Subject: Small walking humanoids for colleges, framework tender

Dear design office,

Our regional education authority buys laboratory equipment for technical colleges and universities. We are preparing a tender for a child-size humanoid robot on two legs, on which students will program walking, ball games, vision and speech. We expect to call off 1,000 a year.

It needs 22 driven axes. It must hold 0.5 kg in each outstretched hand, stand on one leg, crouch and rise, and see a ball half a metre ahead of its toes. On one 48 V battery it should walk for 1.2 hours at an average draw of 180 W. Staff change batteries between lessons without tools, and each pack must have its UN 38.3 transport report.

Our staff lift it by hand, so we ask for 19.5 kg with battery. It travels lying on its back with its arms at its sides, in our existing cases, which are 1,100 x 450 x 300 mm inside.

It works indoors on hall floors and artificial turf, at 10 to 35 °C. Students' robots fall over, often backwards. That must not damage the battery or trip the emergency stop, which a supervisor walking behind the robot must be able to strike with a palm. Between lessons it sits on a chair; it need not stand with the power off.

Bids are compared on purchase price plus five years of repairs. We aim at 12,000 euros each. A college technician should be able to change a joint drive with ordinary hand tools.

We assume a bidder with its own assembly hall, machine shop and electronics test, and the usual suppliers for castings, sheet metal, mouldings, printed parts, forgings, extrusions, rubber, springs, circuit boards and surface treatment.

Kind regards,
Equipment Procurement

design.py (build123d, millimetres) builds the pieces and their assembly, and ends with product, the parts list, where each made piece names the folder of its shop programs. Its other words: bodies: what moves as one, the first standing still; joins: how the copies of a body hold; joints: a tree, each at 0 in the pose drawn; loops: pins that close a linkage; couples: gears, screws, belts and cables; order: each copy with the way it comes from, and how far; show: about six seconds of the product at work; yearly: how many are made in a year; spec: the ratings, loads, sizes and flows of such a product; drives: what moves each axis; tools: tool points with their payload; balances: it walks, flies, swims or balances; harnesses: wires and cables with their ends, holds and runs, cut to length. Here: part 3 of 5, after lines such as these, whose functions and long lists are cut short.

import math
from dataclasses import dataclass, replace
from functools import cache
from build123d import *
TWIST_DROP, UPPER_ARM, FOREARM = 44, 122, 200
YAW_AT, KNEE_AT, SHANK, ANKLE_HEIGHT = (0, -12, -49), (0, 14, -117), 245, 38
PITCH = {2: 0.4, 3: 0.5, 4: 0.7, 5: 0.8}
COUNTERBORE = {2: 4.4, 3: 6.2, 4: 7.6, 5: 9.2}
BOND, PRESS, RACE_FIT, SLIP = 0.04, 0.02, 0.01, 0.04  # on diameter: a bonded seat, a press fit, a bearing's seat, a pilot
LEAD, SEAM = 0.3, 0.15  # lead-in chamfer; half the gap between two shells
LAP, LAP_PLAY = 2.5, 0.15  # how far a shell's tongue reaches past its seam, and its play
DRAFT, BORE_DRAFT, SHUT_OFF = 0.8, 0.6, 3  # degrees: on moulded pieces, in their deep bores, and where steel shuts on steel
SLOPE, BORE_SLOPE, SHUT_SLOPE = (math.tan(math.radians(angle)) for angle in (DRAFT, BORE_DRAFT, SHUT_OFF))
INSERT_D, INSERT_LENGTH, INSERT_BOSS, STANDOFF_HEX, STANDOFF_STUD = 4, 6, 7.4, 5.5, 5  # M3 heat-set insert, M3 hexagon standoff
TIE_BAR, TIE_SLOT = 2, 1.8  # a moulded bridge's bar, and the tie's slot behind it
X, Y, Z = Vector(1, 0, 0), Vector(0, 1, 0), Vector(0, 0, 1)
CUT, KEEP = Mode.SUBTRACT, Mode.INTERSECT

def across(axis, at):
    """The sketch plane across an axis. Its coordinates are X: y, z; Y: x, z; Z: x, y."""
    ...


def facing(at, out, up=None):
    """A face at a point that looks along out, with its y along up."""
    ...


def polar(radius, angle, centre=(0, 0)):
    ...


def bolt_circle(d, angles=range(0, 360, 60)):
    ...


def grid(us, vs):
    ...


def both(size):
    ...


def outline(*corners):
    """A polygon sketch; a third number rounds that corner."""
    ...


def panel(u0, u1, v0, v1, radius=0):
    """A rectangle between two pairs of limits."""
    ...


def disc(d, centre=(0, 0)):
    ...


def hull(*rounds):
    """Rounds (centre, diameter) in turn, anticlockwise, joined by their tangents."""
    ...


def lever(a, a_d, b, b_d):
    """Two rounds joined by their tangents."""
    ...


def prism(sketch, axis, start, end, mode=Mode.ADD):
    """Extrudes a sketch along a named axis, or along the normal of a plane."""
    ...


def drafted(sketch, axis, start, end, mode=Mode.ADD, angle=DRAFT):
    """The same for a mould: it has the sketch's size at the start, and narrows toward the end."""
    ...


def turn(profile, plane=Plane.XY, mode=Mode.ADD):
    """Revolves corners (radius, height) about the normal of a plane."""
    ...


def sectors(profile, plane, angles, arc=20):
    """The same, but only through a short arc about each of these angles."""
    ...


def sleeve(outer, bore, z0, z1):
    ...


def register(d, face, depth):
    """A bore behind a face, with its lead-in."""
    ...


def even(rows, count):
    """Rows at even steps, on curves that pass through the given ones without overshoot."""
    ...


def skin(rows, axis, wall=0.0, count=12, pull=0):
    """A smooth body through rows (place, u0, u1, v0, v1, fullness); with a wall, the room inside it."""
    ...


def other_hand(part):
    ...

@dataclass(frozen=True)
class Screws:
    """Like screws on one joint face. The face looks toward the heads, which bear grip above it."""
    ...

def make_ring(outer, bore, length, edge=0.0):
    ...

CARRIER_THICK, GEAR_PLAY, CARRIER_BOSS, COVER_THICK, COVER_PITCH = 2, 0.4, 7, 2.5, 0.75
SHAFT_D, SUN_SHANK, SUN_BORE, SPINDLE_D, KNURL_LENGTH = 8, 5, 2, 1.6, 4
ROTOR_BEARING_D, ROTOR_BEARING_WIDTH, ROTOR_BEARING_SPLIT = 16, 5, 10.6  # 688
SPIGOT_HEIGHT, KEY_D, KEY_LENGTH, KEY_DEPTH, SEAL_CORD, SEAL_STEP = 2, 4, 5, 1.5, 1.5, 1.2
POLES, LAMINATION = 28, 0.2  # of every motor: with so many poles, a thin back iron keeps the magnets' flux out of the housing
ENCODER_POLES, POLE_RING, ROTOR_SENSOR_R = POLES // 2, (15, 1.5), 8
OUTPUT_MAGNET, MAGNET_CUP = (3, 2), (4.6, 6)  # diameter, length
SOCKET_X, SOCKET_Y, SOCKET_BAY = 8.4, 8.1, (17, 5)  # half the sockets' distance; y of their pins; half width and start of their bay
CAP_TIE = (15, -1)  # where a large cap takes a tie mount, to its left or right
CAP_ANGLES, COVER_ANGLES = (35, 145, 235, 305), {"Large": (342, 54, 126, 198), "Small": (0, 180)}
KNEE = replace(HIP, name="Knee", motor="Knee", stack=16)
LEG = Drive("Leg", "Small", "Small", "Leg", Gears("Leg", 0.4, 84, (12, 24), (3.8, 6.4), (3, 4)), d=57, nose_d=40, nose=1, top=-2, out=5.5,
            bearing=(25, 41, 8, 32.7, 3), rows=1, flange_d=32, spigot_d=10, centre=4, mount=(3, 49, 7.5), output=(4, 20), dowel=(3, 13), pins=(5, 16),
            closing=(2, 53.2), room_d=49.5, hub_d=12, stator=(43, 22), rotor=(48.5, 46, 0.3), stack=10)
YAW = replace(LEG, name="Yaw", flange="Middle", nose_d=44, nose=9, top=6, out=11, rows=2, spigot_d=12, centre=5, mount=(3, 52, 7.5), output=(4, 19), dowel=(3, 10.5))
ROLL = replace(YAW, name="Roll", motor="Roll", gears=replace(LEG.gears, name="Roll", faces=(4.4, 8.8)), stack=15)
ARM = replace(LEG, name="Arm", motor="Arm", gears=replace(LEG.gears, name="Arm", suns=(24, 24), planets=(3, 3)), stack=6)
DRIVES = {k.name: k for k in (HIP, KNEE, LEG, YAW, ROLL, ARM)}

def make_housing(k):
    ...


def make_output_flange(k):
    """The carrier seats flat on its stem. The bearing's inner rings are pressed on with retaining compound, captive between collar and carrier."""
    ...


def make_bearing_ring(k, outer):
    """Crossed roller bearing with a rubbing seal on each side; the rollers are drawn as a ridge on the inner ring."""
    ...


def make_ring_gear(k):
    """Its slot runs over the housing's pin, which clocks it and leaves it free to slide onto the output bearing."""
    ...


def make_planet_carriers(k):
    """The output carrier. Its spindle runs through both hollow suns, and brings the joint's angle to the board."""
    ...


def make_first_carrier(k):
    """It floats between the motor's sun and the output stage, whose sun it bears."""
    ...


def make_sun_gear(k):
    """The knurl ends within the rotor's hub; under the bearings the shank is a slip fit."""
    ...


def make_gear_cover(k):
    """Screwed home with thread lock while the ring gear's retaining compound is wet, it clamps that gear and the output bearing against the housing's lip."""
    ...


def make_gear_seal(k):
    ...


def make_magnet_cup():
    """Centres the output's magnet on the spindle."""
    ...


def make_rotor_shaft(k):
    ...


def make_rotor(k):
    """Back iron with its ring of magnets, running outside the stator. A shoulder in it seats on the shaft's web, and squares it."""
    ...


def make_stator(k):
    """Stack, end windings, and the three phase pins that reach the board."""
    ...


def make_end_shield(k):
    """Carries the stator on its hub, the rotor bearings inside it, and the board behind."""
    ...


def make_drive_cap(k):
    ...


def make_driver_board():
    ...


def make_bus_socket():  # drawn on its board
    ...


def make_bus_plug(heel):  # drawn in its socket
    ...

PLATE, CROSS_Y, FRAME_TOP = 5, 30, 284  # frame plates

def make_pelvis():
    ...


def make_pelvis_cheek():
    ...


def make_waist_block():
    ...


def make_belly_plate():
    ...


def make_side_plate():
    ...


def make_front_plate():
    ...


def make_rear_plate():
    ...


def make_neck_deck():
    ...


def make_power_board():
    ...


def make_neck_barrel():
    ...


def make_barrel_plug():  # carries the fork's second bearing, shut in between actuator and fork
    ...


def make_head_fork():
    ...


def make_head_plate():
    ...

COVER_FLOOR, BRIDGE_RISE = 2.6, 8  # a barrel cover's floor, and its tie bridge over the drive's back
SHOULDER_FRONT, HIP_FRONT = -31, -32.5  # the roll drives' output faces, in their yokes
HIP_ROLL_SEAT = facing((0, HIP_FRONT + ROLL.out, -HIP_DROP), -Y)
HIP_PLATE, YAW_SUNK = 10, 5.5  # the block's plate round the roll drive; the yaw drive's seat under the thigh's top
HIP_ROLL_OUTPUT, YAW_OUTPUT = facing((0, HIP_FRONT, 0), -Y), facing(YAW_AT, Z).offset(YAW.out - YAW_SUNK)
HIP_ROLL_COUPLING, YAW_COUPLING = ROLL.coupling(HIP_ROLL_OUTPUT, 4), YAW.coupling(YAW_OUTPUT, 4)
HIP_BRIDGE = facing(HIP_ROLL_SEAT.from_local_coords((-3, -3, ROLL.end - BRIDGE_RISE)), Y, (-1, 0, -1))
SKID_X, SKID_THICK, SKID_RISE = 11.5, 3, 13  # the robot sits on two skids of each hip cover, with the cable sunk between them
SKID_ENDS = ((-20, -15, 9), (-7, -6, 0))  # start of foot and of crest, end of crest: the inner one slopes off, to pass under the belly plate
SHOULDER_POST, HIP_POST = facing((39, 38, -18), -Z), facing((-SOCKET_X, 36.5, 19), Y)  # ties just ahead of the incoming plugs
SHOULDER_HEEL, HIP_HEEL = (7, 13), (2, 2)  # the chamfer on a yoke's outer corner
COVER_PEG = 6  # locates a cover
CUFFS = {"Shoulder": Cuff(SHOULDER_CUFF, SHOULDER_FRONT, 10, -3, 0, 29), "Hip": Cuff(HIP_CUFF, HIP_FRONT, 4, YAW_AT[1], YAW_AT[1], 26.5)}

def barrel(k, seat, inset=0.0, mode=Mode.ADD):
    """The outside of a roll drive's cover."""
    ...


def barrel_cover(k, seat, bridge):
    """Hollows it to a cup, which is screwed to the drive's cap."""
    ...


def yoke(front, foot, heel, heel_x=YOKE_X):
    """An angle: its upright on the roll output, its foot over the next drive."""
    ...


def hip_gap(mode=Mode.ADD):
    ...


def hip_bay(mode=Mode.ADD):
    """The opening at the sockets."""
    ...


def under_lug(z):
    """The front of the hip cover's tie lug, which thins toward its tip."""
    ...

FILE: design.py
def make_hip_cover():
    (x, y, z), back = HIP_POST.origin, HIP_POST.origin.Y - 2.5
    with BuildPart() as lug:
        drafted(outline((x - 9, -6), (x + 9, -6), (x + 6.5, z + 6, 3), (x - 6.5, z + 6, 3)), "Y", back - 5, back)
        prism(outline(under_lug(-8), under_lug(z + 8), (y, z + 8), (y, -8)), "X", x - 10, x + 10, KEEP)
        drafted(panel(-1.5, 1.5, -5, 5, 1), HIP_POST, -2.5, 0)
        for side in (1, -1):
            prism(panel(side * 2, side * (2 + TIE_SLOT), -2.5, 2.5), HIP_POST, -8, 0, CUT)
    skids = []
    for u, (foot, start, end) in zip((SKID_X, -SKID_X), SKID_ENDS):
        with BuildPart() as skid:
            drafted(panel(u - SKID_THICK / 2, u + SKID_THICK / 2, -30, 30), HIP_BRIDGE, 1 - BRIDGE_RISE, SKID_RISE + 1, angle=BORE_DRAFT)
            side = outline((foot, 1 - BRIDGE_RISE), (start, SKID_RISE, 3.5), (end, SKID_RISE, 3.5), (11, 1 - BRIDGE_RISE))
            prism(side, facing(HIP_BRIDGE.origin, HIP_BRIDGE.x_dir, Y), -30, 30, KEEP)
        skids.append(skid.part)
    with BuildPart() as cover:
        barrel(ROLL, HIP_ROLL_SEAT)
        add([lug.part, *skids])
        barrel_cover(ROLL, HIP_ROLL_SEAT, HIP_BRIDGE)
        hip_gap(CUT)
        hip_bay(CUT)
    return cover.part


def make_hip_yoke():
    with BuildPart() as piece:
        yoke(HIP_FRONT, YAW_OUTPUT, HIP_HEEL)
        for screws in (HIP_ROLL_COUPLING, YAW_COUPLING):
            screws.clear(4)
            YAW.locate(screws.face)
        CUFFS["Hip"].anchor.tap()
    return piece.part


# ================================================================ upper arm (origin on the twist joint) and forearm (on the elbow)
SLEEVE_D, SLEEVE_END, PLUG_TOP, ELBOW_X, ELBOW_D = 60, -71, -60, 24, 62
TWIST_SEAT, ELBOW_SEAT = facing((0, 0, -ARM.out), Z), facing((ELBOW_X, 0, -UPPER_ARM), X)
ELBOW_OUTPUT = facing((ELBOW_X + ARM.out, 0, 0), X)
TWIST_MOUNT, ELBOW_MOUNT, ELBOW_COUPLING = ARM.mounting(TWIST_SEAT, 2), ARM.mounting(ELBOW_SEAT, 2), ARM.coupling(ELBOW_OUTPUT, 2)
SLEEVE_SCREWS = [Screws(3, 8, 1, facing((*polar(ARM.d / 2, a), -65.5), (*polar(1, a), 0)), [(0, 0)], "ISO7380") for a in (30, 150, 210, 330)]
ARM_WEB, ARM_CHEEK = (12, 24), 36
ARM_COVER_SCREWS = {1: Screws(3, 8, 3, facing((ARM_WEB[1], 0, 0), X), [(7, -80)], "ISO7380", in_plastic=True),
                    -1: Screws(3, 8, 3, facing((ARM_WEB[0], 0, 0), -X), [(7, -80)], "ISO7380", in_plastic=True)}
ARM_WALL, ARM_TONGUE, ARM_CORED = 1.7, 1.2, 14.3
ARM_TONGUES = {1: (-46, -36), -1: (-30, -20)}  # z of each half's tongue behind the other's front wall
ARM_SEAM_SCREW = Screws(3, 8, 3, facing((0, 0, 0), X), [(34.8, -42)], "ISO7380", in_plastic=True)  # draws the halves together
ARM_BRIDGE, ARM_PORT = facing((SOCKET_X, 44, -57.3), Z), (-57, -48)
UPPER_ARM_ROWS = ((-112, -28.7, 29, -19, 23, 3.8), (-92, -31.1, 29.2, -22, 27.6, 3.8), (-72, -32.5, 32.5, -32.2, 37, 2.32), (-48, -32.5, 32.5, -33.5, 38, 2.4),
                  (-20, -32, 32, -33.5, 33.6, 2.35), (-0.6, -32, 32, -33, 33, 2.3))
FOREARM_X = 38.6  # as the elbow takes the same drive as the shoulder
# Forearm rows: z, inner x, outer x, front, back, x of the seam, fullness inside and outside it, and how far the shoulder is set back
FOREARM_ROWS = ((-206, -14, 14, -14, 14, 0, 2, 2, 0), (-180, -14, 14, -14, 14, 0, 2, 2, 0), (-155, -15.5, 15.5, -15.5, 15.5, 0, 2, 2, 0),
                (-120, -17.5, 18, -18, 18, 1, 2.1, 2, 0), (-85, -19.5, 21.5, -20.5, 20, 4, 2.2, 2, 0), (-64, -21, 24.5, -21.5, 21, 11, 2.5, 2.1, 1),
                (-50, -21.5, 31, -21, 21, 23, 3, 2.8, 10), (-38, -21.5, 37.6, -21, 21.5, 29, 3, 3.6, 16), (-26, -21, FOREARM_X, -23.5, 23.5, 29.5, 3, 4, 21),
                (-13, -20, FOREARM_X, -28.4, 28.4, 29.5, 3, 4, 24), (-4, -20, FOREARM_X, -30.7, 30.7, 29.5, 3, 4, 25),
                (0, -20, FOREARM_X, -ELBOW_D / 2, ELBOW_D / 2, 29.5, 3, 4, 26))
FOREARM_WALL, SHOULDER_BLEND = 2, 20  # the shoulder flows into the disc over this width
SHOULDER_TOP = ((-40, -48), (-10.5, -37.8, 8), (-3.5, -32.9, 4), (7, -32.9, 20), (40, -19), (40, 10), (-40, 10))  # y and z of what is left free for the elbow
HAND_D, WRIST, WRIST_D = 50, -180, 28
TANG, TANG_Z, HUB_FOOT = (4, 11, 0, 12), (-92, -35), -43.5  # the hub's tang in the forearm: x0, x1, y0, y1; its z; the end of the hub's plate
FOREARM_SCREWS = Screws(3, 16, 10, facing((TANG[1], 0, 0), -X), grid([-sum(TANG[2:]) / 2], (-52, -86)), in_plastic=True)
WRIST_SCREW = Screws(3, 8, 2.5, facing((0, 0, 0), -X), [(0, -160)], in_plastic=True)


def arm_sleeve_profile():
    top, outer, bore = TWIST_SEAT.origin.Z + PLATE, SLEEVE_D / 2, ARM.d / 2 + 0.05
    return ([(outer - LEAD, top), (outer, top - LEAD), (outer, SLEEVE_END)],
            [(ARM.nose_d / 2, top), (ARM.nose_d / 2, top - PLATE), (bore, top - PLATE), (bore, SLEEVE_END + LEAD), (bore + LEAD, SLEEVE_END)])


def make_arm_sleeve():
    outside, inside = arm_sleeve_profile()
    with BuildPart() as tube:
        turn(outside + inside[::-1])
        prism(panel(-17, 17, 15, 40), "Z", SLEEVE_END, -48, CUT)  # way to the sockets
        TWIST_MOUNT.clear(3)
        for screws in SLEEVE_SCREWS:
            screws.clear(2)
    return tube.part


def make_elbow_bracket():
    with BuildPart() as bracket:
        prism(disc(ARM.d), "Z", SLEEVE_END - 1, PLUG_TOP)
        prism(panel(-40, 40, -20, 20), "Z", SLEEVE_END - 1, PLUG_TOP, KEEP)
        prism(panel(-14, 14, -92.5, SLEEVE_END - 1), "X", *ARM_WEB)
        prism(disc(ARM.d), ELBOW_SEAT, 0, PLATE)
        prism(panel(-14, 14, 0, ARM_CHEEK), ELBOW_SEAT, 0, PLATE)
        register(ARM.nose_d, ELBOW_SEAT, PLATE)
        prism(disc(28, (-3, 0)), "Z", SLEEVE_END - 1, PLUG_TOP, CUT)
        ELBOW_MOUNT.clear(3)
        for screws in SLEEVE_SCREWS:
            screws.tap()
        replace(ARM_COVER_SCREWS[1], spots=grid(both(7), [-80])).tap(13)
    return bracket.part


@cache
def upper_arm_body(side, wall=0.0):
    r, inner, outer = ELBOW_D / 2 - wall, ELBOW_X + ARM.end - 3 + wall, 34
    with BuildPart() as body:
        add(skin(UPPER_ARM_ROWS, "Z", wall, pull=side))
        turn([(0, inner), (r - side * inner * SLOPE, inner, 2.4 - wall), (r - side * outer * SLOPE, outer), (0, outer)], facing((0, 0, -UPPER_ARM), X))
    return body.part


def off_half(side, top, mode=Mode.ADD):
    """What lies beyond the seam of a limb's half cover, and over its top edge, which falls away from the seam."""
    x, far = side * SEAM, side * 200
    prism(outline((x, -400), (x, top), (far, top - 200 * BORE_SLOPE), (far, 200), (-far, 200), (-far, -400)), "Y", -200, 200, mode)


def tie_eye(side, hold, width, length):
    """An eye on the back of a half cover, from the seam to that width."""
    seat = facing((0, *hold[:2]), X * side, hold[2])
    drafted(panel(*both(length / 2), -2 * TIE_BAR - TIE_SLOT, 0, 1), seat, SEAM, width)
    drafted(panel(*both(length / 2 - TIE_BAR), -TIE_BAR - TIE_SLOT - 0.4, -TIE_BAR), seat, width, SEAM, CUT)


def cable_port(z0, z1, mode=Mode.ADD):
    """A notch from the rear seam of a cover."""
    x = 2 * SOCKET_X
    prism(outline((-1, z0 - x * SHUT_SLOPE), (x, z0, 2.5), (x, z1, 2.5), (-1, z1 + x * SHUT_SLOPE)), "Y", 28, 120, mode)


def elbow_opening(mode=Mode.ADD):
    """The outer cover is open for the forearm's disc, and round the bracket's cheek."""
    drafted(disc(ELBOW_D + 3), ELBOW_SEAT, 20, PLATE, mode, SHUT_OFF)
    drafted(panel(-15.4, 15.4, 0, ARM_CHEEK + 1.4), ELBOW_SEAT, 20, -0.4, mode, SHUT_OFF)


def make_upper_arm_cover(side):
    """side 1: the outer half; -1: the inner half, which closes the elbow barrel."""
    screws, front = ARM_COVER_SCREWS[side], UPPER_ARM_ROWS[3][3] + ARM_WALL + LAP_PLAY
    with BuildPart() as inside:
        screws.cones(9.2, 0, 50)
        ARM_SEAM_SCREW.cones(8.5, 0, side * 30)
        drafted(panel(front - 2, front + ARM_TONGUE + 0.2, *ARM_TONGUES[side]), "X", side * 16, side * SEAM, angle=BORE_DRAFT)
        add(skin(UPPER_ARM_ROWS, "Z", ARM_WALL / 2, pull=side), mode=KEEP)
        prism(panel(front, front + ARM_TONGUE, ARM_TONGUES[side][0] + 1, ARM_TONGUES[side][1] - 1), "X", side * SEAM, -side * LAP)
    with BuildPart() as cover:
        add(upper_arm_body(side))
        drafted(disc(9.8, ARM_SEAM_SCREW.spots[0]), "X", 0, side * (19 if side > 0 else 16))
        add(upper_arm_body(side, ARM_WALL), mode=CUT)
        off_half(side, UPPER_ARM_ROWS[-1][0] - 0.05, CUT)
        add(inside.part)
        if side > 0:
            elbow_opening(CUT)
            ARM_SEAM_SCREW.wells(30)
            cable_port(*ARM_PORT, CUT)
            tie_eye(side, (ARM_BRIDGE.origin.Y - 1, ARM_BRIDGE.origin.Z, Z), SOCKET_X + 2.5, 14)
        else:
            ARM_SEAM_SCREW.insert_holes(ARM_CORED)
            with BuildPart(mode=CUT):  # a shallow panel on the front
                drafted(panel(-50, -19, -56, -6, 3), "X", -40, -3)
                add(skin(UPPER_ARM_ROWS, "Z", 0.6, pull=side), mode=CUT)
            turn(sleeve(ELBOW_D - 7, ELBOW_D - 9, ARM.end - 4, ARM.end - 2.6), ELBOW_SEAT, CUT)  # the rim of the elbow's inner face
        screws.wells(50)
    return cover.part


def make_elbow_hub():
    """A bridge reaches in under the elbow; the forearm's halves are screwed together over the tang on it."""
    (x0, x1, y0, y1), (end, top), inner = TANG, TANG_Z, ELBOW_OUTPUT.origin.X
    outer = inner + 6
    with BuildPart() as hub:
        prism(outline((-17, 17, 16.9), (17, 17, 16.9), (17, 0), (y1, -30), (y1, top), (y0, top), (y0, -32, 8), (-17, -6, 12)), "X", inner, outer)
        prism(outline((x0, top), (x0, end), (x1, end), (x1, HUB_FOOT, 4.2), (outer - 5, HUB_FOOT), (outer, top)), "Y", y0, y1)
        ELBOW_COUPLING.clear(4)
        ARM.locate(ELBOW_OUTPUT)
        FOREARM_SCREWS.clear()
    return hub.part


def forearm_section(z, inner, outer, front, back, seam, inside, outside, shoulder, side, wall):
    """Half a section, from its seam; a room's reaches past the seam."""
    seam -= (side < 0) * seam / 100  # the halves meet at the wrist, and their bosses hold them just apart at the elbow
    fullness, depth = (outside, outer - seam) if side > 0 else (inside, inner - seam)
    points = []
    for angle in range(0, 181, 10):
        c, s = polar(1, angle)
        reach = (abs(c) ** fullness + abs(s) ** fullness) ** (-1 / fullness)
        out = depth * reach * s
        ahead = front + (side < 0) * shoulder * (1 - max(0, 1 + (out - wall / 2) / SHOULDER_BLEND) ** 2)
        points.append(Vector(seam + out, (ahead + back) / 2 + ((back - ahead) / 2 - 2 * abs(out) * SLOPE) * reach * c, z))
    points[0], points[-1] = (p - X * side * wall / 8 for p in (points[0], points[-1]))
    return Wire([Edge.make_spline(points, parameters=list(range(len(points)))), Edge.make_line(points[-1], points[0])])


@cache
def forearm_body(side, wall=0.0):
    """The outer half (side 1) ends in the elbow's disc, the inner half (-1) in a shoulder round the barrel; with a wall, the room inside it."""
    rows, sections = even(FOREARM_ROWS, 34), []
    for before, (z, inner, outer, front, back, seam, *form, shoulder), after in zip(rows[:1] + rows, rows, rows[1:] + rows[-1:]):
        flare, slope = (wall * math.hypot(1, (after[n] - before[n]) / (after[0] - before[0])) for n in (2, 8))
        sections.append(forearm_section(z, inner + wall, outer - flare, front + wall, back - wall, seam, *form, shoulder + slope - wall, side, wall))
    with BuildPart() as body:
        add(Solid.make_loft(sections))
        if side > 0:
            revolve(split(Face(sections[-1]), Plane.ZX, mode=Mode.PRIVATE), axis=Axis.X, revolution_arc=180)
        else:
            drafted(Pos(0, -wall) * outline(*SHOULDER_TOP), "X", -24, 32, CUT)
    return body.part


def make_forearm(side):
    """Two ribbed bosses of each half clamp the hub's tang, and a third pair closes the wrist."""
    x0, x1 = TANG[:2]
    upper, lower = (replace(FOREARM_SCREWS, spots=[spot]) for spot in FOREARM_SCREWS.spots)
    boss, face, far = (INSERT_BOSS, x1, -40) if side > 0 else (9.2, x0, 40)
    with BuildPart() as inside:
        for _, z in FOREARM_SCREWS.spots:
            drafted(panel(-30, 30, z - 1, z + 1), "X", -far, face + side, angle=BORE_DRAFT)
        FOREARM_SCREWS.cones(boss, x1 - face, far)
        WRIST_SCREW.cones(boss, side, far)
        add(forearm_body(side, FOREARM_WALL / 2), mode=KEEP)
        prism(panel(-9, 9, -170, -150), "X", 0, -side, CUT)
        if side > 0:
            upper.cones(boss, 0, -13.5)
    with BuildPart() as forearm:
        add(forearm_body(side))
        add(forearm_body(side, FOREARM_WALL), mode=CUT)
        add(inside.part)
        for screws, depth in ((upper, 15), (lower, 7), (WRIST_SCREW, 13)):
            screws.insert_holes(depth) if side > 0 else screws.wells(30)
    return forearm.part


def make_hand_ball():
    with BuildPart() as ball:
        Sphere(HAND_D / 2)
        prism(disc(HAND_D), "Z", FOREARM + WRIST, HAND_D, CUT)
        prism(disc(WRIST_D), "Z", -10, HAND_D, CUT)
    return ball.part


# ================================================================ thigh (origin on the yaw joint)
THIGH_D, THIGH_FLOOR, KNEE_X = 71, (-72, -63), 9
KNEE_CENTRE, DRUM_D, DRUM_X, THIGH_WALL = KNEE_AT[1:], 97, (-35, 43), 1.9
YAW_SEAT, KNEE_SEAT = facing((0, 0, -YAW_SUNK), Z), facing((KNEE_X, *KNEE_CENTRE), X)
YAW_MOUNT, KNEE_MOUNT = YAW.mounting(YAW_SEAT, 2), KNEE.mounting(KNEE_SEAT, 10)
YAW_PLATE_SCREWS = Screws(3, 8, 2, YAW_SEAT, bolt_circle(63.4, (-42, -16, 16, 42, 138, 164, 196, 222)))
THIGH_COVER_SCREWS = {side: Screws(3, 6, 1.5, facing((side * 34, 0, 0), X * side), [(0, -16), (0, -67.5)], "ISO7380", in_plastic=True) for side in (1, -1)}
KNEE_REAR = facing((KNEE_X + KNEE.end, *KNEE_CENTRE), -X)
KNEE_TIE = facing(KNEE_REAR.from_local_coords((*CAP_TIE, 0)), -X, -Y)
DISC_D, DISC_ROOM, DISC_WALL = 88, 10.2, 1.5  # for the cable under it
DISC_NOTCH = (135, 294)  # the angles between which its skirt is open for the cable
DISC_SCREWS = Screws(3, 8, 2, KNEE_REAR, bolt_circle(KNEE.closing[1], COVER_ANGLES["Large"][1:3]), "ISO7380", in_plastic=True)
# The hollow in the thigh's outer side: x, y0, y1, z0, z1, fullness above and below
HOLLOW = ((26, -21, 40, -138, -20, 2.5, 3), (48, -29, 46, -146, -12, 2.5, 3))
# Its floor rises from the knee, and runs out into the skin below the hip
HOLLOW_FLOOR = ((-170, -35.5, 35.5, -60, 80, 6, 6), (-120, -35.5, 35.5, -56, 72, 6, 4), (-98, -35.6, 35.6, -46, 62, 6, 2.8), (-74, -37.8, 37.8, -41, 52, 5, 2.4),
                (-45, -40.8, 40.8, -43, 50, 3.6, 2.4), (-10, -47, 47, -48, 52, 3, 2.6))

# The cable is tied where it enters the thigh, aslant, so that its loop lies flat toward the other leg
THIGH_BRIDGE = facing((-9, 43.2, -28), Y, (-0.6, 0, 1))
THIGH_PORT = (-62, -42)
THIGH_ROWS = ((-126, -34.5, 42, -32, 42, 5, 6), (-104, -39.5, 45, -36, 42, 4, 6), (-76, -42, 45, -38.5, 41, 3, 4.4), (-45, -40, 42, -39.5, 40, 2.3, 2.8),
              (-0.6, -38.5, 38.5, -38.5, 38.5, 2.1, 2.1))


def make_yaw_plate():
    with BuildPart() as plate:
        prism(disc(THIGH_D + 1), YAW_SEAT, 0, PLATE)
        register(YAW.nose_d, YAW_SEAT, PLATE)
        YAW_MOUNT.clear(3)
        YAW_PLATE_SCREWS.clear(3)
    return plate.part


def make_thigh_frame():
    top = YAW_SEAT.origin.Z
    with BuildPart() as frame:
        prism(disc(THIGH_D), "Z", THIGH_FLOOR[0], top)
        prism(panel(-34, 34, -27, 27), "Z", THIGH_FLOOR[0], top, KEEP)
        prism(disc(YAW.d + 0.6), "Z", THIGH_FLOOR[1], top, CUT)
        prism(panel(-18, 18, -40, 40), "Z", THIGH_FLOOR[1], top, CUT)
        prism(disc(18, (-SOCKET_X, 32.5)), "Z", *THIGH_FLOOR, CUT)  # the cable's way down to the knee
        prism(panel(-12, 12, -56, -24, 8.5), "X", -40, 40, CUT)
        prism(disc(28, (-10, 0)), "Z", *THIGH_FLOOR, CUT)
        prism(disc(91), KNEE_SEAT, 0, KNEE_MOUNT.grip)
        web = outline((-27, THIGH_FLOOR[0]), polar(45.5, 174, KNEE_CENTRE), polar(45.5, 60, KNEE_CENTRE), (27, THIGH_FLOOR[0], 8.5), (27, THIGH_FLOOR[1] - 1))
        prism(web, "X", KNEE_X, KNEE_X + KNEE_MOUNT.grip)
        register(KNEE.nose_d, KNEE_SEAT, KNEE_MOUNT.grip)
        KNEE_MOUNT.clear()
        YAW_PLATE_SCREWS.tap()
        for screws in THIGH_COVER_SCREWS.values():
            screws.tap(7)
    return frame.part


def knee_sweep(grown=0.0):
    """What the shank's side plate passes over on the outer side of the knee."""
    y, z = KNEE_CENTRE
    with BuildSketch(mode=Mode.PRIVATE) as sweep:
        add(disc(KNEE_CAP_D + 4 + 2 * grown, KNEE_CENTRE))
        add(outline((y - 63 - grown, z - 90), (y - 26.5 - grown, z + 9), (y + 14 - grown, z + 24), (y + 20 - grown, z + 90), (y + 90, z + 90), (y + 90, z - 90)))
    return sweep.sketch


@cache
def thigh_body(side, wall=0.0):
    r, (inner, outer) = DRUM_D / 2 - wall, (DRUM_X[0] + wall, DRUM_X[1] - wall)
    with BuildPart() as body:
        add(skin(THIGH_ROWS, "Z", wall, pull=side))
        turn([(0, inner), (r - side * inner * SLOPE, inner, 3 - wall), (r - side * outer * SLOPE, outer, 3 - wall), (0, outer)], facing(KNEE_AT, X))
        if side > 0:
            floor = KNEE_X + KNEE.out - 0.8 - wall
            drafted(knee_sweep(wall + 0.5), "X", floor + 20, floor, CUT, 2 * DRAFT)
            with BuildPart(mode=CUT):
                add(skin(HOLLOW, "X", -wall, 2))
                add(skin(HOLLOW_FLOOR, "Z", wall), mode=CUT)
    return body.part


def drum_opening(side, mode=Mode.ADD):
    """For the knee's output flange on the outer side, and for the disc on the inner."""
    drafted(disc(KNEE.flange_d + 8 if side > 0 else DISC_D + 1.6, KNEE_CENTRE), "X", side * 50, side * 25, mode)


def make_thigh_cover(side):
    """side 1: the outer half; -1: the inner half."""
    screws = THIGH_COVER_SCREWS[side]
    with BuildPart() as bosses:
        screws.cones(10, 0, 15)
        add(thigh_body(side, THIGH_WALL / 2), mode=KEEP)
    with BuildPart() as cover:
        add(thigh_body(side))
        add(thigh_body(side, THIGH_WALL), mode=CUT)
        off_half(side, THIGH_ROWS[-1][0] - 0.05, CUT)
        add(bosses.part)
        screws.wells(15)
        drum_opening(side, CUT)
        if side > 0:
            cable_port(*THIGH_PORT, CUT)
        else:
            tie_eye(side, (THIGH_BRIDGE.origin.Y, THIGH_BRIDGE.origin.Z + 2, Y), 11.5, 16)
    return cover.part


def disc_notch(mode=Mode.ADD):
    first, last = DISC_NOTCH
    fan = outline((0, 0), *[polar(120, first + (last - first) * n / 3) for n in range(4)])
    drafted(fan, KNEE_REAR, -1, DISC_ROOM, mode, SHUT_OFF)


def disc_pockets(mode=Mode.ADD):
    """Its two screws lie deep in notches of the upper rim."""
    for x, y in DISC_SCREWS.spots:
        drafted(lever((x, y), 6.5, (1.2 * x, 1.2 * y), 6.5), KNEE_REAR, DISC_ROOM + 3, DISC_SCREWS.grip, mode)


def make_knee_disc():
    """A shallow cap in the inner side of the knee drum, over the cable that crosses there."""
    r, top = DISC_D / 2, DISC_ROOM + DISC_WALL
    with BuildPart() as room:
        turn([(0, 0), (r - DISC_WALL, 0), (r - DISC_WALL - 0.5, DISC_ROOM, 1), (0, DISC_ROOM)], KNEE_REAR)
        for x, y in DISC_SCREWS.spots:
            drafted(lever((x, y), 9.4, (1.2 * x, 1.2 * y), 9.4), KNEE_REAR, DISC_ROOM, 0, CUT)
    with BuildPart() as cap:
        turn([(0, 0), (r, 0), (r - 0.5, top - 0.6), (r - 2.5, top), (0, top)], KNEE_REAR)
        add(room.part, mode=CUT)
        disc_notch(CUT)
        disc_pockets(CUT)
        DISC_SCREWS.clear()
    return cap.part


# ================================================================ shank (origin on the knee) and ankle linkage
SPINE_X, FLANGE_X, MOTOR_X, SIDE_PLATE = 18, 10, 13, 8.5
CALF_Y, CALF_Z = 9, {"upper": -82, "lower": -146}
CALF_SIDE = {"upper": 1, "lower": -1}  # the upper drive's crank is on the outer side
CALF_MID = sum(CALF_Z.values()) / 2
KNEE_OUTPUT = facing((KNEE_X + KNEE.out, 0, 0), X)
KNEE_COUPLING = KNEE.coupling(KNEE_OUTPUT, 3)
CALF_SEAT = {m: facing((s * MOTOR_X, CALF_Y, CALF_Z[m]), X * s, Z if m == "upper" else Y) for m, s in CALF_SIDE.items()}
CALF_MOUNT = {m: LEG.mounting(seat, 2) for m, seat in CALF_SEAT.items()}
GUARD_X, GUARD_D, GUARD_THICK = -MOTOR_X - LEG.end, 64, 3.2
HAND_LABEL = (30, 0.25)  # a triangle's side and thickness; it warns of the gap between thigh and calf
GUARD_SCREWS = Screws(3, 8, 2, facing((SPINE_X, 0, CALF_MID), X), grid([CALF_Y + 24], both(5)), in_plastic=True)
CRANK, CRANK_THICK, CRANK_GRIP, ROD_THICK, EYE_D = 29, 6, 2, 6, 21  # the crank is as long as the heel's lever
ROD_X, HEEL_X = 30, 26  # a rod's middle at its crank and at the heel
HEEL_EYE = (27, 8)  # y and z from the ankle
ROD_LENGTH = {"upper": 162, "lower": 97}
ROD_BENDS = {"upper": ((22, 22, 30), (90, 33.5, 70)), "lower": ((48.5, 9, 140),)}  # along, aside, radius: the long rod passes round the lower drive
ROD_WIDTH, BALL_D, BALL_NECK, BALL_WIDTH, BALL_BORE, RACE_D, RACE_WIDTH = 10, 13, 8.6, 11, 6, 16, 5
STUD_THREAD, STUD_END, STUD_HEAD, THIN_NUT = 5, 3.5, (9, 1.2), (8, 2.5)  # each ball sits on a plain journal, under an ISO 4035 nut
RACE_SEAT = RACE_D - 2 * PRESS
FORK_GAP, PIN_D, BUSH_D, BUSH_FLANGE, BUSH_LENGTH = 13.5, 8, 10, 15, 5.5
SADDLE_SEAT, SADDLE_PEG = facing((-SPINE_X, -22, -50.5), -X, -Z), (-8, 0)  # the saddle that holds the knee's cable on the shank
SADDLE_SCREW, SADDLE_BRIDGE, SADDLE_ARM = Screws(3, 8, 2.5, SADDLE_SEAT, [(0, 0)], in_plastic=True), facing((20, -16, 20.8), X, Y), (18.8, 22.8)
# Between knee and fork the spine is narrowed to its flange, but for the seat of the drive on that side: y and z
SPINE_RELIEF = {1: ((-60, -80), (-24, -80, 5), (-24, -110, 27), (12, -119), (30, -210), (-60, -210)),
                -1: ((-60, -60), (9, -60), (12, -109), (-24, -115, 30), (-24, -179, 32), (30, -179), (30, -210), (-60, -210))}
KNEE_HUB, KNEE_TAIL = 52, (-24, -37)  # the side plate's round on the knee, and the y and z of its second round
KNEE_CAP_D, KNEE_CAP_TAIL, KNEE_ROUND, KNEE_CAP_WALL = 56, ((-14, -36), 41), 40, 2.2
KNEE_ROOT, KNEE_PEG = (-35, -68), (-23, -38)  # y and z of the side plate's lower end on the spine, and of the cap's peg
# The neck has 577 mm2; its fillets see 105 MPa at the rated 30 N m with the body's weight, and 260 at 60 N m in a landing
ROOT_BLEND, PLATE_BLEND = 5, 3  # the fillets of the neck between spine and side plate
SHIN_SCREWS = Screws(3, 8, 2, facing((FLANGE_X, 0, 0), X), [(-19, CALF_MID), (-16, -203)], "ISO7380", in_plastic=True)
SHIN_ROWS = ((-238, -21.5, 21.5, -17.5, 22, 5), (-222, -22.5, 22.5, -22, 20, 5), (-196, -26, 26, -33, 12, 4.2), (-150, -34, 34, -48, 2, 3.6),
             (-100, -39.5, 39.5, -56, 14, 3.4), (-53, -41.5, 41.5, -62, 14, 3.2))
CREASE_ROWS = (SHIN_ROWS[-1], (-50.5, -40, 40, -60.4, 6, 3.1))
FLAP_ROWS = (CREASE_ROWS[-1], (-28, -36, 36, -58.8, -8, 2.8), (-1, -30.5, 30.5, -55.5, -20, 2.6))
FLAP_TOP, ANKLE_NOTCH = (26, -4, 18), (12, -229)  # half width, z and corner radius of the knee flap's tip; half width and z of the notch
# y and z of what lies behind the guard: its edge on each side runs in front of the rods and their cranks
SHIN_EDGE = ((-50.5, 30), (-50.5, -6), (-42.7, -32, 30), (-42.7, -76, 3), (-27, -82, 6), (-30, -115, 60), (-38, -148, 60), (-32.5, -193, 30), (-10, -225, 10),
             (-10, -270), (40, -270), (40, 30))
SHIN_WALL = 2.2


def make_shank_frame():
    x = KNEE_OUTPUT.origin.X
    upper, lower = (CALF_Y, CALF_Z["upper"]), (CALF_Y, CALF_Z["lower"])
    swing = CRANK + EYE_D / 2 + 1  # what the upper crank and its rod's eye pass over
    with BuildSketch() as plate:
        add(hull(((0, 0), KNEE_HUB), (KNEE_TAIL, 32), (KNEE_ROOT, 10)))
        add(disc(2 * swing, upper), mode=CUT)
        fillet([v for v in plate.vertices() if math.dist((v.X, v.Y), upper) < swing + 0.01], 5)
    spine = outline((-49, -26, 3), (-49, -60, 40), (-43, -150, 60), (-10, -228, 30), (-10, -SHANK - 10, 9.9), (10, -SHANK - 10, 9.9), (10, -228, 20),
                    (0, -196, 12), (6, -177, 8), (CALF_Y + 31, -177, 28), (CALF_Y + 31, -52, 28), (6, -52), (6, -26))
    with BuildPart() as neck:
        prism(panel(-60, 60, -100, 40), "X", 0, SPINE_X)
        prism(plate.sketch, "X", SPINE_X, x)
        fillet(neck.faces().filter_by(Axis.X).sort_by(Axis.X)[1].inner_wires()[0].edges(), ROOT_BLEND)
        prism(spine, "X", 0, x, KEEP)
    with BuildSketch() as sweep:
        add([disc(DRUM_D + 2), panel(-14, 60, -53, 0, 8.2)])
        fillet([v for v in sweep.vertices() if abs(math.hypot(v.X, v.Y) - DRUM_D / 2 - 1) < 0.01], 2)
    with BuildPart() as room:  # for the thigh
        prism(sweep.sketch, "X", -SPINE_X, x)
        fillet(room.edges().group_by(Axis.X)[-1], PLATE_BLEND)
    with BuildPart() as frame:
        prism(spine, "X", -SPINE_X, SPINE_X)
        add(neck.part)
        prism(plate.sketch, "X", x, x + SIDE_PLATE)
        add(room.part, mode=CUT)
        for motor, centre in (("upper", upper), ("lower", lower)):
            prism(disc(LEG.d + 1), CALF_SEAT[motor], -40, 0, CUT)
            register(LEG.nose_d, CALF_SEAT[motor], PLATE)
            CALF_MOUNT[motor].clear(3)
        prism(panel(-6, 50, -98, -40, 5), "X", -SPINE_X, MOTOR_X, CUT)  # the drives lie open to the rear
        prism(panel(2, 50, -190, -130, 5), "X", -MOTOR_X, SPINE_X, CUT)
        for side, top in ((1, -80), (-1, -60)):  # the spine is an I beam
            prism(outline(*SPINE_RELIEF[side]), "X", side * FLANGE_X, side * SPINE_X, CUT)
            prism(panel(-60, -24, CALF_MID - 7, CALF_MID + 7, 5), "X", side * (FLANGE_X - 1), side * SPINE_X, CUT)  # for the draft of the guard's tab
            for pocket in (outline((-43, top, 5), (-41, -108, 5), (-20, -108, 5), (-25, top, 5)), outline((-40, -124, 5), (-38, -152, 8), (-19, -196, 5), (-5, -190, 5), (-23, -160, 20), (-23, -124, 5))):
                prism(pocket, "X", side * 2, side * SPINE_X, CUT)
        prism(outline((-FORK_GAP, -SHANK - 20), (FORK_GAP, -SHANK - 20), (FORK_GAP, -SHANK + 25, 5), (-FORK_GAP, -SHANK + 25, 5)), "Y", -40, 40, CUT)
        prism(disc(BUSH_D, (0, -SHANK)), "X", -SPINE_X, SPINE_X, CUT)
        prism(disc(COVER_PEG, KNEE_PEG), "X", x + SIDE_PLATE - 5, x + SIDE_PLATE, CUT)
        KNEE_COUPLING.clear(SIDE_PLATE)
        KNEE.locate(KNEE_OUTPUT)
        SADDLE_SCREW.tap()
        prism(disc(3.4, SADDLE_PEG), SADDLE_SEAT, -4, 0, CUT)
        for screws in (GUARD_SCREWS, SHIN_SCREWS):
            screws.tap()
            opposite(screws).tap()
    return frame.part


def make_cable_saddle():  # drawn on its seat
    (low, top), (x, y, _) = SADDLE_ARM, SADDLE_BRIDGE.origin
    post, rib = disc(9.6), lever((0, 0), 3.5, SADDLE_PEG, 3.5)
    with BuildPart() as saddle:
        for shape in (post, rib):
            drafted(shape, "Z", low, 0, angle=BORE_DRAFT)
        for shape in (post, rib, lever((0, 0), 5, (x - 4, y + 7), 3.5), panel(x - 2 * TIE_BAR - TIE_SLOT, x, y - 5, y + 8, 1)):
            drafted(shape, "Z", low, top)
        drafted(disc(3, SADDLE_PEG), "Z", 0, -3)
        drafted(panel(x - TIE_BAR - TIE_SLOT, x - TIE_BAR, y - 2.5, y + 4), "Z", top, low, CUT)
        replace(SADDLE_SCREW, face=Plane.XY).wells(top)
    return saddle.part


def opposite(screws):
    """The same screws mirrored across x = 0."""
    return replace(screws, face=handed(screws.face, -1), spots=[(-u, v) for u, v in screws.spots])


def handed(plane, side):
    """A face of a left limb, on the left (1) or the right (-1)."""
    def flip(v):
        return Vector(side * v.X, v.Y, v.Z)
    return facing(flip(plane.origin), flip(plane.z_dir), flip(plane.y_dir))


def make_knee_cap():
    """On adhesive film, located by three lips and a peg; a blade under the rim lifts it off the screws."""
    x, r, axis = KNEE_OUTPUT.origin.X + SIDE_PLATE, KNEE_HUB / 2, facing((0, 0, 0), X)
    face, crown = x + KNEE_CAP_WALL, KNEE_ROUND / 2
    with BuildPart() as cap:
        prism(lever((0, 0), KNEE_CAP_D, *KNEE_CAP_TAIL), "X", x, face)
        fillet(cap.edges().group_by(Axis.X)[-1], 1.4)
        turn([(0, face), (crown, face), (crown - 0.4, face + 1.4, 0.8), (0, face + 1.4)], axis)
        turn([(0, x), (crown - 1.5, x), (crown - 3, x + 1.4), (0, x + 1.4)], axis, CUT)
        turn([(1.4, x), (COVER_PEG / 2 - 0.1, x), (COVER_PEG / 2 - 0.2, x - 4), (1.5, x - 4)], facing((0, *KNEE_PEG), X))
        sectors([(r + 0.15, x), (r + 0.4, x - 5), (r + 1.5, x - 5), (r + 1.7, x)], axis, (-28, 57, 142), 30)
    return cap.part


def make_calf_guard():
    reach = (CALF_Z["upper"] - CALF_Z["lower"]) / 2 - 3
    with BuildPart() as guard:
        prism(lever((CALF_Y, CALF_MID + reach), GUARD_D, (CALF_Y, CALF_MID - reach), GUARD_D), "X", GUARD_X, GUARD_X + GUARD_THICK)
        fillet(guard.edges().group_by(Axis.X)[-1], 2)
        GUARD_SCREWS.cones(10.4, 0, GUARD_X - SPINE_X)
        GUARD_SCREWS.wells(40)
    return guard.part


def make_hand_label():
    side, thick = HAND_LABEL
    with BuildPart() as label:
        prism(outline(*[(*spot, 2) for spot in bolt_circle(2 * side / math.sqrt(3), (90, 210, 330))]), "Z", 0, thick)
    return label.part


def shin_bodies(wall=0.0):
    """The shin, the crease that ends it, and the knee flap."""
    return [skin(SHIN_ROWS, "Z", wall), skin(CREASE_ROWS, "Z", wall, 2), skin(FLAP_ROWS, "Z", wall, 5)]


def ankle_notch(mode=Mode.ADD):
    x, z = ANKLE_NOTCH
    drafted(panel(-x - 0.5, x + 0.5, z - 20, z + 0.5, 3.5), "Y", -8, -30, mode, SHUT_OFF)


def over_flap(mode=Mode.ADD):
    """What lies beyond the knee flap's rounded tip."""
    x, z, r = FLAP_TOP
    right = [(x - 0.5, z - 0.5, r), (x + 12, z - 30), (x + 20, z - 30), (x + 20, z + 12)]
    drafted(outline(*right, *[(-c[0], *c[1:]) for c in right[::-1]]), "Y", -42, -66, mode, SHUT_OFF)


def make_shin_guard():
    with BuildPart() as tabs:
        for side, (y, z) in grid((1, -1), SHIN_SCREWS.spots):
            loft([across("Y", y + behind) * panel(side * (FLANGE_X - grown), side * (FLANGE_X + 2.2 + grown), z - 4.5 - grown, z + 4.5 + grown)
                  for behind, grown in ((4.5, -0.08), (-40, 0.37))])
        add(skin(SHIN_ROWS, "Z", SHIN_WALL / 2), mode=KEEP)
    with BuildPart() as guard:
        add(shin_bodies())
        add(shin_bodies(SHIN_WALL), mode=CUT)
        prism(outline(*SHIN_EDGE), "X", -60, 60, CUT)
        over_flap(CUT)
        ankle_notch(CUT)
        add(tabs.part)
        for screws in (SHIN_SCREWS, opposite(SHIN_SCREWS)):
            screws.clear(30)
    return guard.part


def make_crank():  # drawn on its flange face, the arm along +y
    with BuildPart() as crank:
        prism(lever((0, 0), 32, (0, CRANK), 16), "Z", 0, CRANK_THICK)
        LEG.coupling(Plane.XY, CRANK_GRIP).clear(4)
        LEG.locate(Plane.XY)
        prism(disc(BALL_BORE - 2 * PRESS, (0, CRANK)), "Z", 0, CRANK_THICK, CUT)
        prism(disc(COUNTERBORE[5], (0, CRANK)), "Z", 0, STUD_HEAD[1], CUT)
    return crank.part


def ball_journal(shoulder):
    """From the tip inward: the nut's thread, its relief, and the plain seat of a rod's ball."""
    thread, seat, end = STUD_THREAD / 2, (BALL_BORE - RACE_FIT) / 2, shoulder + BALL_WIDTH
    return [(thread - 0.5, end + STUD_END), (thread, end + STUD_END - 0.5), (thread, end - 2), (seat, end - 2.5), (seat, shoulder)]


def ball_thread(shoulder, side=1):
    end = shoulder + BALL_WIDTH
    return {"male": True, "d": STUD_THREAD, "pitch": PITCH[STUD_THREAD], "from": [0, 0, side * (end + STUD_END)], "to": [0, 0, side * (end - 0.7)]}


def crank_stud_profile():
    return [*ball_journal(CRANK_THICK)[:-1], ((BALL_BORE - RACE_FIT) / 2, STUD_HEAD[1]), (STUD_HEAD[0] / 2, STUD_HEAD[1]), (STUD_HEAD[0] / 2, 0)]


def make_crank_stud():  # pressed into the crank from behind
    outside = crank_stud_profile()
    with BuildPart() as stud:
        turn([(0, outside[0][1]), *outside, (0, 0)])
    return stud.part


def make_thin_nut():
    with BuildPart() as nut:
        prism(outline(*bolt_circle(THIN_NUT[0] / math.cos(math.pi / 6))), "Z", 0, THIN_NUT[1])
        prism(disc(STUD_THREAD), "Z", 0, THIN_NUT[1], CUT)
    return nut.part


def make_rod(motor):
    """From the crank's eye at the origin to the heel's along +x, bowed toward +y."""
    length, bends = ROD_LENGTH[motor], ROD_BENDS[motor]
    with BuildLine() as middle:
        FilletPolyline((0, 0), *[bend[:2] for bend in bends], (length, 0), radius=[bend[2] for bend in bends])
    with BuildPart() as rod:
        with BuildSketch() as side:
            SlotArc(middle.wire(), ROD_WIDTH)
            with Locations((0, 0), (length, 0)):
                Circle(EYE_D / 2)
            fillet([v for v in side.vertices() if min(math.hypot(v.X, v.Y), math.hypot(v.X - length, v.Y)) < EYE_D / 2 + 0.01 and abs(v.Y) > 0.01], 8)
            with Locations((0, 0), (length, 0)):
                Circle(RACE_SEAT / 2, mode=CUT)
        extrude(amount=ROD_THICK / 2, both=True)
    return rod.part


def make_joint_ball():
    with BuildPart() as ball:
        Sphere(BALL_D / 2)
        prism(disc(RACE_D), "Z", *both(BALL_WIDTH / 2), KEEP)
        prism(disc(BALL_NECK), "Z", *both(BALL_WIDTH / 2))
        prism(disc(BALL_BORE), "Z", *both(BALL_WIDTH), CUT)
    return ball.part


def make_joint_race():
    with BuildPart() as race:
        prism(disc(RACE_D), "Z", *both(RACE_WIDTH / 2))
        Sphere(BALL_D / 2 + 0.03, mode=CUT)
    return race.part


# ================================================================ ankle cross and foot (origin on the ankle)
CROSS = (12.4, 10.9, 8)  # half sizes
TOE, HEEL, FOOT_X, SOLE_THICK, FOOT_DECK, FOOT_FLOOR = -114, 62, 39, 6, -23, -28
LUG_GAP, HEEL_SHAFT_D, HEEL_SHAFT_X = 12, 10, HEEL_X - BALL_WIDTH / 2
SOLE_TOP, SOLE_INSET = SOLE_THICK - ANKLE_HEIGHT, 0.8
BRACKET_SCREWS = Screws(4, 12, 6, facing((0, 0, FOOT_DECK - 2), Z), grid(both(14), (-17, 27)))
SHOE_SCREWS = Screws(3, 6, 1.4, facing((0, 0, FOOT_FLOOR), -Z), grid(both(20), (-62, 48)), "ISO7380")
# Shoe rows: z, half width, toe, heel, corner radius
SHOE = ((FOOT_DECK, 38.5, -113.5, 61.5, 30), (-16, 37, -110, 60.5, 29), (-10, 34, -100, 59, 27), (-6, 30.5, -74, 57, 24), (-4.5, 28, -48, 55, 20))
SHOE_WALL, SHOE_CREASE = 2, ((23, -38), (28, -58))  # a crease runs forward from each corner of the ankle's opening


def make_ankle_cross():
    x, y, z = CROSS
    with BuildPart() as cross:
        prism(panel(-y, y, -z, z, 2), "X", -x, x)
        prism(disc(BUSH_D), "Y", -y, y, CUT)
        prism(disc(PIN_D - PRESS), "X", -x, x, CUT)  # for the two trunnions; one drives the other out
    return cross.part


def make_ankle_bush():
    bore, seat = PIN_D / 2 + 0.02, BUSH_D / 2 + 0.03  # moulded oversize for an H7 hole; its flange is shut in
    with BuildPart() as bush:
        turn([(bore, 1), (BUSH_FLANGE / 2, 1), (BUSH_FLANGE / 2, 0), (seat, 0), (seat, 1 - BUSH_LENGTH), (bore, 1 - BUSH_LENGTH)])
    return bush.part


def foot_corners(width=FOOT_X, toe=TOE, heel=HEEL, corner=30, inset=0.0):
    w, r = width - inset, corner - inset
    return (-w - 1, toe + inset, r), (w + 1, toe + inset, r), (w - 2, heel - inset, r - 6), (2 - w, heel - inset, r - 6)


def foot_outline(*sizes, inset=0.0):
    return outline(*foot_corners(*sizes, inset=inset))


def make_sole():
    with BuildPart() as sole:
        prism(foot_outline(inset=SOLE_INSET), "Z", -ANKLE_HEIGHT, SOLE_TOP)
    return sole.part


def make_foot_plate():
    with BuildPart() as plate:
        prism(foot_outline(), "Z", SOLE_TOP, FOOT_DECK)
        prism(foot_outline(inset=4), "Z", FOOT_DECK - 2, FOOT_DECK, CUT)
        for pocket in (panel(-31, -3, -102, -27, 13), panel(3, 31, -102, -27, 13), panel(-28, 28, -9, 19, 13), panel(-25.5, 25.5, 40, 53, 6)):
            prism(pocket, "Z", FOOT_FLOOR, FOOT_DECK, CUT)
        BRACKET_SCREWS.tap(8)
        SHOE_SCREWS.clear(3)
    return plate.part


def make_ankle_bracket():
    base = BRACKET_SCREWS.face.origin.Z
    top = base + BRACKET_SCREWS.grip
    y, z = HEEL_EYE
    with BuildPart() as bracket:
        prism(panel(-19, 19, -22, 35, 4), "Z", base, top)
        prism(outline((-20, top), (-LUG_GAP, top), (-LUG_GAP, 7.5), (-20, 7.5, 3)), "X", -8, 8)
        prism(outline((LUG_GAP, top), (y + 8, top), (y + 8, z + 8, 7.5), (y - 6, z + 8, 6), (LUG_GAP, 7)), "X", -8, 8)
        prism(disc(PIN_D - PRESS), "Y", -22, 20.5, CUT)
        prism(disc(3.4), "Y", 20.5, y + 8, CUT)  # for a punch, to take the foot off
        prism(disc(HEEL_SHAFT_D - PRESS, HEEL_EYE), "X", -8, 8, CUT)
        BRACKET_SCREWS.clear()
    return bracket.part


def heel_shaft_profile():
    """Its two ends, each from its tip inward; the one that goes through the bracket first is relieved."""
    seat, relief, end = (HEEL_SHAFT_D + PRESS) / 2, HEEL_SHAFT_D / 2 - 0.1, [*ball_journal(HEEL_SHAFT_X), (BALL_NECK / 2, HEEL_SHAFT_X)]
    return [*end, (seat, HEEL_SHAFT_X - 3), (seat, -8)], [(r, -z) for r, z in (*end, (relief, HEEL_SHAFT_X - 3), (relief, 9))]


def make_heel_shaft():
    near, far = heel_shaft_profile()
    with BuildPart() as shaft:
        turn([(0, near[0][1]), *near, *far[::-1], (0, far[0][1])])
    return shaft.part


@cache
def shoe(wall=0.0):
    rows = [(z - wall * (z - FOOT_DECK) / (SHOE[-1][0] - FOOT_DECK), *sizes) for z, *sizes in SHOE]
    with BuildPart() as body:
        loft([across("Z", z) * foot_outline(*sizes, inset=wall) for z, *sizes in even(rows, 12)])
    return body.part


def make_foot_cover():
    with BuildPart() as bosses:
        SHOE_SCREWS.cones(INSERT_BOSS, 0, -30)
        add(shoe(SHOE_WALL / 2), mode=KEEP)
        SHOE_SCREWS.cones(INSERT_BOSS, 0, FOOT_FLOOR - FOOT_DECK)
    with BuildPart() as creases:
        for side in (1, -1):
            near, far = ((side * x, y) for x, y in SHOE_CREASE)
            prism(lever(near, 1.6, far, 1), "Z", -12, 0)
        add(Pos(0, 0, -0.6) * shoe(), mode=CUT)
    with BuildPart() as cover:
        add(shoe())
        add(creases.part, mode=CUT)
        add(shoe(SHOE_WALL), mode=CUT)
        prism(panel(-24.8, 24.8, -40, 41, 4), "Z", -20, 0, CUT)
        prism(disc(60, (0, 16.5)), "X", -50, 50, CUT)
        add(bosses.part)
        SHOE_SCREWS.insert_holes(20)
    return cover.part


# ================================================================ pieces
PIECES, MAKERS = {}, {}
AL6061, AL7075, MOULDED, NYLON = "aluminium 6061-T6", "aluminium 7075-T6", "PC-ABS V0", "PA6-GF30"
BLACK, SATIN, SILVER, GUNMETAL = "#2b2a2a paint", "#1b1d22 paint", "#cfcdc8 paint", "#6e6a65 paint"
GLOSS, DARK = "#0c0e14 plastic", "#2b2a2a plastic"
ANODISED, BRIGHT, ORANGE = "#2b2a2a anodised aluminium", "aluminium", "#f08038 anodised aluminium"


def made(name, maker, material, finish, *sizes, handed_pair=False, **words):
    """Lists a made piece; a handed one is listed as left and right."""
    if handed_pair:
        made(f"{name} left", maker, material, finish, *sizes, **words)
        made(f"{name} right", lambda: other_hand(piece(f"{name} left")), material, finish, **words)
        return
    PIECES[name] = {"folder": name.lower().replace(" ", "_"), "material": material, "finish": finish, **words}
    MAKERS[name] = (maker, sizes)


def bought(name, sold_as, maker, *sizes, **words):
    PIECES[name] = {"bought": sold_as, **words}
    MAKERS[name] = (maker, sizes)
    return name


@cache
def piece(name):
    maker, sizes = MAKERS[name]
    return maker(*sizes)


def tapped(screws):
    """The tapped holes of a bought unit that these screws go into."""
    return [{"male": False, "d": screws.d, "pitch": PITCH[screws.d], "from": list(screws.face.from_local_coords((*spot, 0))),
             "to": list(screws.face.from_local_coords((*spot, -screws.depth)))} for spot in screws.spots]


def motor_torque(k):
    """N m all day, at 14 kPa of shear in the air gap."""
    return round(14e3 * 2 * math.pi * (k.stator[0] / 2000) ** 2 * k.stack / 1000, 2)


def steel_unit(name, sold_as, maker, k, grams, **words):
    bought(name, sold_as, maker, k, material="hardened steel", finish="steel", grams=grams, **words)


GEAR_GRAMS = {"Large": (79, 89, 62, 8), "Leg": (46, 38, 25, 2), "Roll": (56, 47, 29, 2), "Arm": (46, 32, 23, 4)}  # ring, output carrier, first carrier, sun
for k in DRIVES.values():
    large, copper, g = k.size == "Large", k.stator[0] ** 2 * (k.stack + 3) / 380, k.gears
    thread = {"d": k.thread_d, "pitch": COVER_PITCH}
    made(f"{k.name} drive housing", make_housing, AL6061, ANODISED, k, threads=[{"male": False, **thread, "from": [0, 0, k.gear_rear], "to": [0, 0, k.motor_front]}])
    made(f"{k.motor} rotor shaft", make_rotor_shaft, AL7075, BRIGHT, k)
    made(f"{k.motor} end shield", make_end_shield, AL6061, BRIGHT, k)
    made(f"{k.flange} output flange", make_output_flange, AL7075, BRIGHT, k)
    made(f"{k.size} gear cover", make_gear_cover, AL6061, BRIGHT, k, threads=[{"male": True, **thread, "from": [0, 0, COVER_THICK], "to": [0, 0, 0]}])
    made(f"{k.size} drive cap", make_drive_cap, AL6061, ANODISED, k)
    motor = f"frameless outrunner motor {k.stator[0]} x {k.stack}, {POLES} poles, {LAMINATION} mm laminations, 48 V, {motor_torque(k)} N m"
    bought(f"{k.motor} stator", motor, make_stator, k, material="laminated steel, copper", finish="copper", grams=round(copper))
    bought(f"{k.motor} rotor", motor, make_rotor, k, material="steel ring with neodymium magnets", finish="nickel", grams=round(copper * 0.45 + k.stator[0] ** 2 / 450))
    gears = (f"two-stage planetary gearbox set {k.bearing[1]} mm, {g.ratio:g}:1, module {g.module}, suns of {g.suns[0]} and {g.suns[1]} teeth, "
             f"{g.planets[1]} output planets {g.faces[1]} wide, knurled sun shank")
    grams = GEAR_GRAMS[g.name]
    steel_unit(f"{g.name} ring gear", gears, make_ring_gear, k, grams[0])
    steel_unit(f"{k.name} planet carriers", gears, make_planet_carriers, k, grams[1], threads=tapped(k.centre_screw))
    steel_unit(f"{g.name} first carrier", gears, make_first_carrier, k, grams[2])
    steel_unit(f"{g.name} sun gear", gears, make_sun_gear, k, grams[3])
    steel = {"material": "hardened steel", "finish": "steel"}
    rollers = "crossed roller bearing {} x {} x {}, split outer ring, sealed both sides, {} kN".format(*k.bearing[:3], 10.6 if large else 3.83)
    bought(f"{k.size} output bearing outer ring", rollers, make_bearing_ring, k, True, **steel, grams=93 if large else 29)
    bought(f"{k.size} output bearing inner ring", rollers, make_bearing_ring, k, False, **steel, grams=67 if large else 21)
    bought(f"{k.size} gear seal", f"ORING {k.seal_d:g}x{SEAL_CORD}", make_gear_seal, k)
bought("Ball bearing outer ring", "BEARING 688", make_ring, ROTOR_BEARING_D, ROTOR_BEARING_SPLIT + 0.1, ROTOR_BEARING_WIDTH, 0.2)
bought("Ball bearing inner ring", "BEARING 688", make_ring, ROTOR_BEARING_SPLIT, SHAFT_D, ROTOR_BEARING_WIDTH, 0.2)
MAGNET = {"material": "neodymium", "finish": "nickel"}
bought("Rotor encoder magnet", f"encoder ring magnet {POLE_RING[0]} x {SHAFT_D} x {POLE_RING[1]}, {ENCODER_POLES} poles on its face", make_ring, POLE_RING[0], SHAFT_D + 0.06, POLE_RING[1], **MAGNET, grams=1.4)
bought("Output encoder magnet", "diametric encoder magnet {} x {}".format(*OUTPUT_MAGNET), make_ring, OUTPUT_MAGNET[0], 0, OUTPUT_MAGNET[1], **MAGNET, grams=0.1)
made("Magnet cup", make_magnet_cup, AL6061, BRIGHT)
made("Driver board", make_driver_board, "FR4", "green plastic")
made("Power board", make_power_board, "FR4", "green plastic")
XT30 = {"material": "PA66, gilt brass contacts", "finish": "black plastic", "grams": 1.2}
bought("Bus socket", "XT30PW (2+2) board socket, 500 V, 15 A and 30 A peak, with two signal contacts", make_bus_socket, **XT30)
bought("Bus plug", "XT30 (2+2) cable plug, straight, solder cups for AWG16 and AWG26", make_bus_plug, 0.5, **XT30)
bought("Elbow bus plug", "XT30 (2+2) cable plug, right-angle, solder cups for AWG16 and AWG26", make_bus_plug, 3, **XT30)

for name, maker in (("Pelvis", make_pelvis), ("Pelvis cheek", make_pelvis_cheek), ("Waist block", make_waist_block), ("Belly plate", make_belly_plate),
                    ("Side plate", make_side_plate), ("Front plate", make_front_plate), ("Rear plate", make_rear_plate), ("Neck deck", make_neck_deck),
                    ("Neck barrel", make_neck_barrel), ("Barrel plug", make_barrel_plug), ("Head fork", make_head_fork), ("Head plate", make_head_plate),
                    ("Arm sleeve", make_arm_sleeve), ("Foot plate", make_foot_plate)):
    made(name, maker, AL6061, ANODISED)
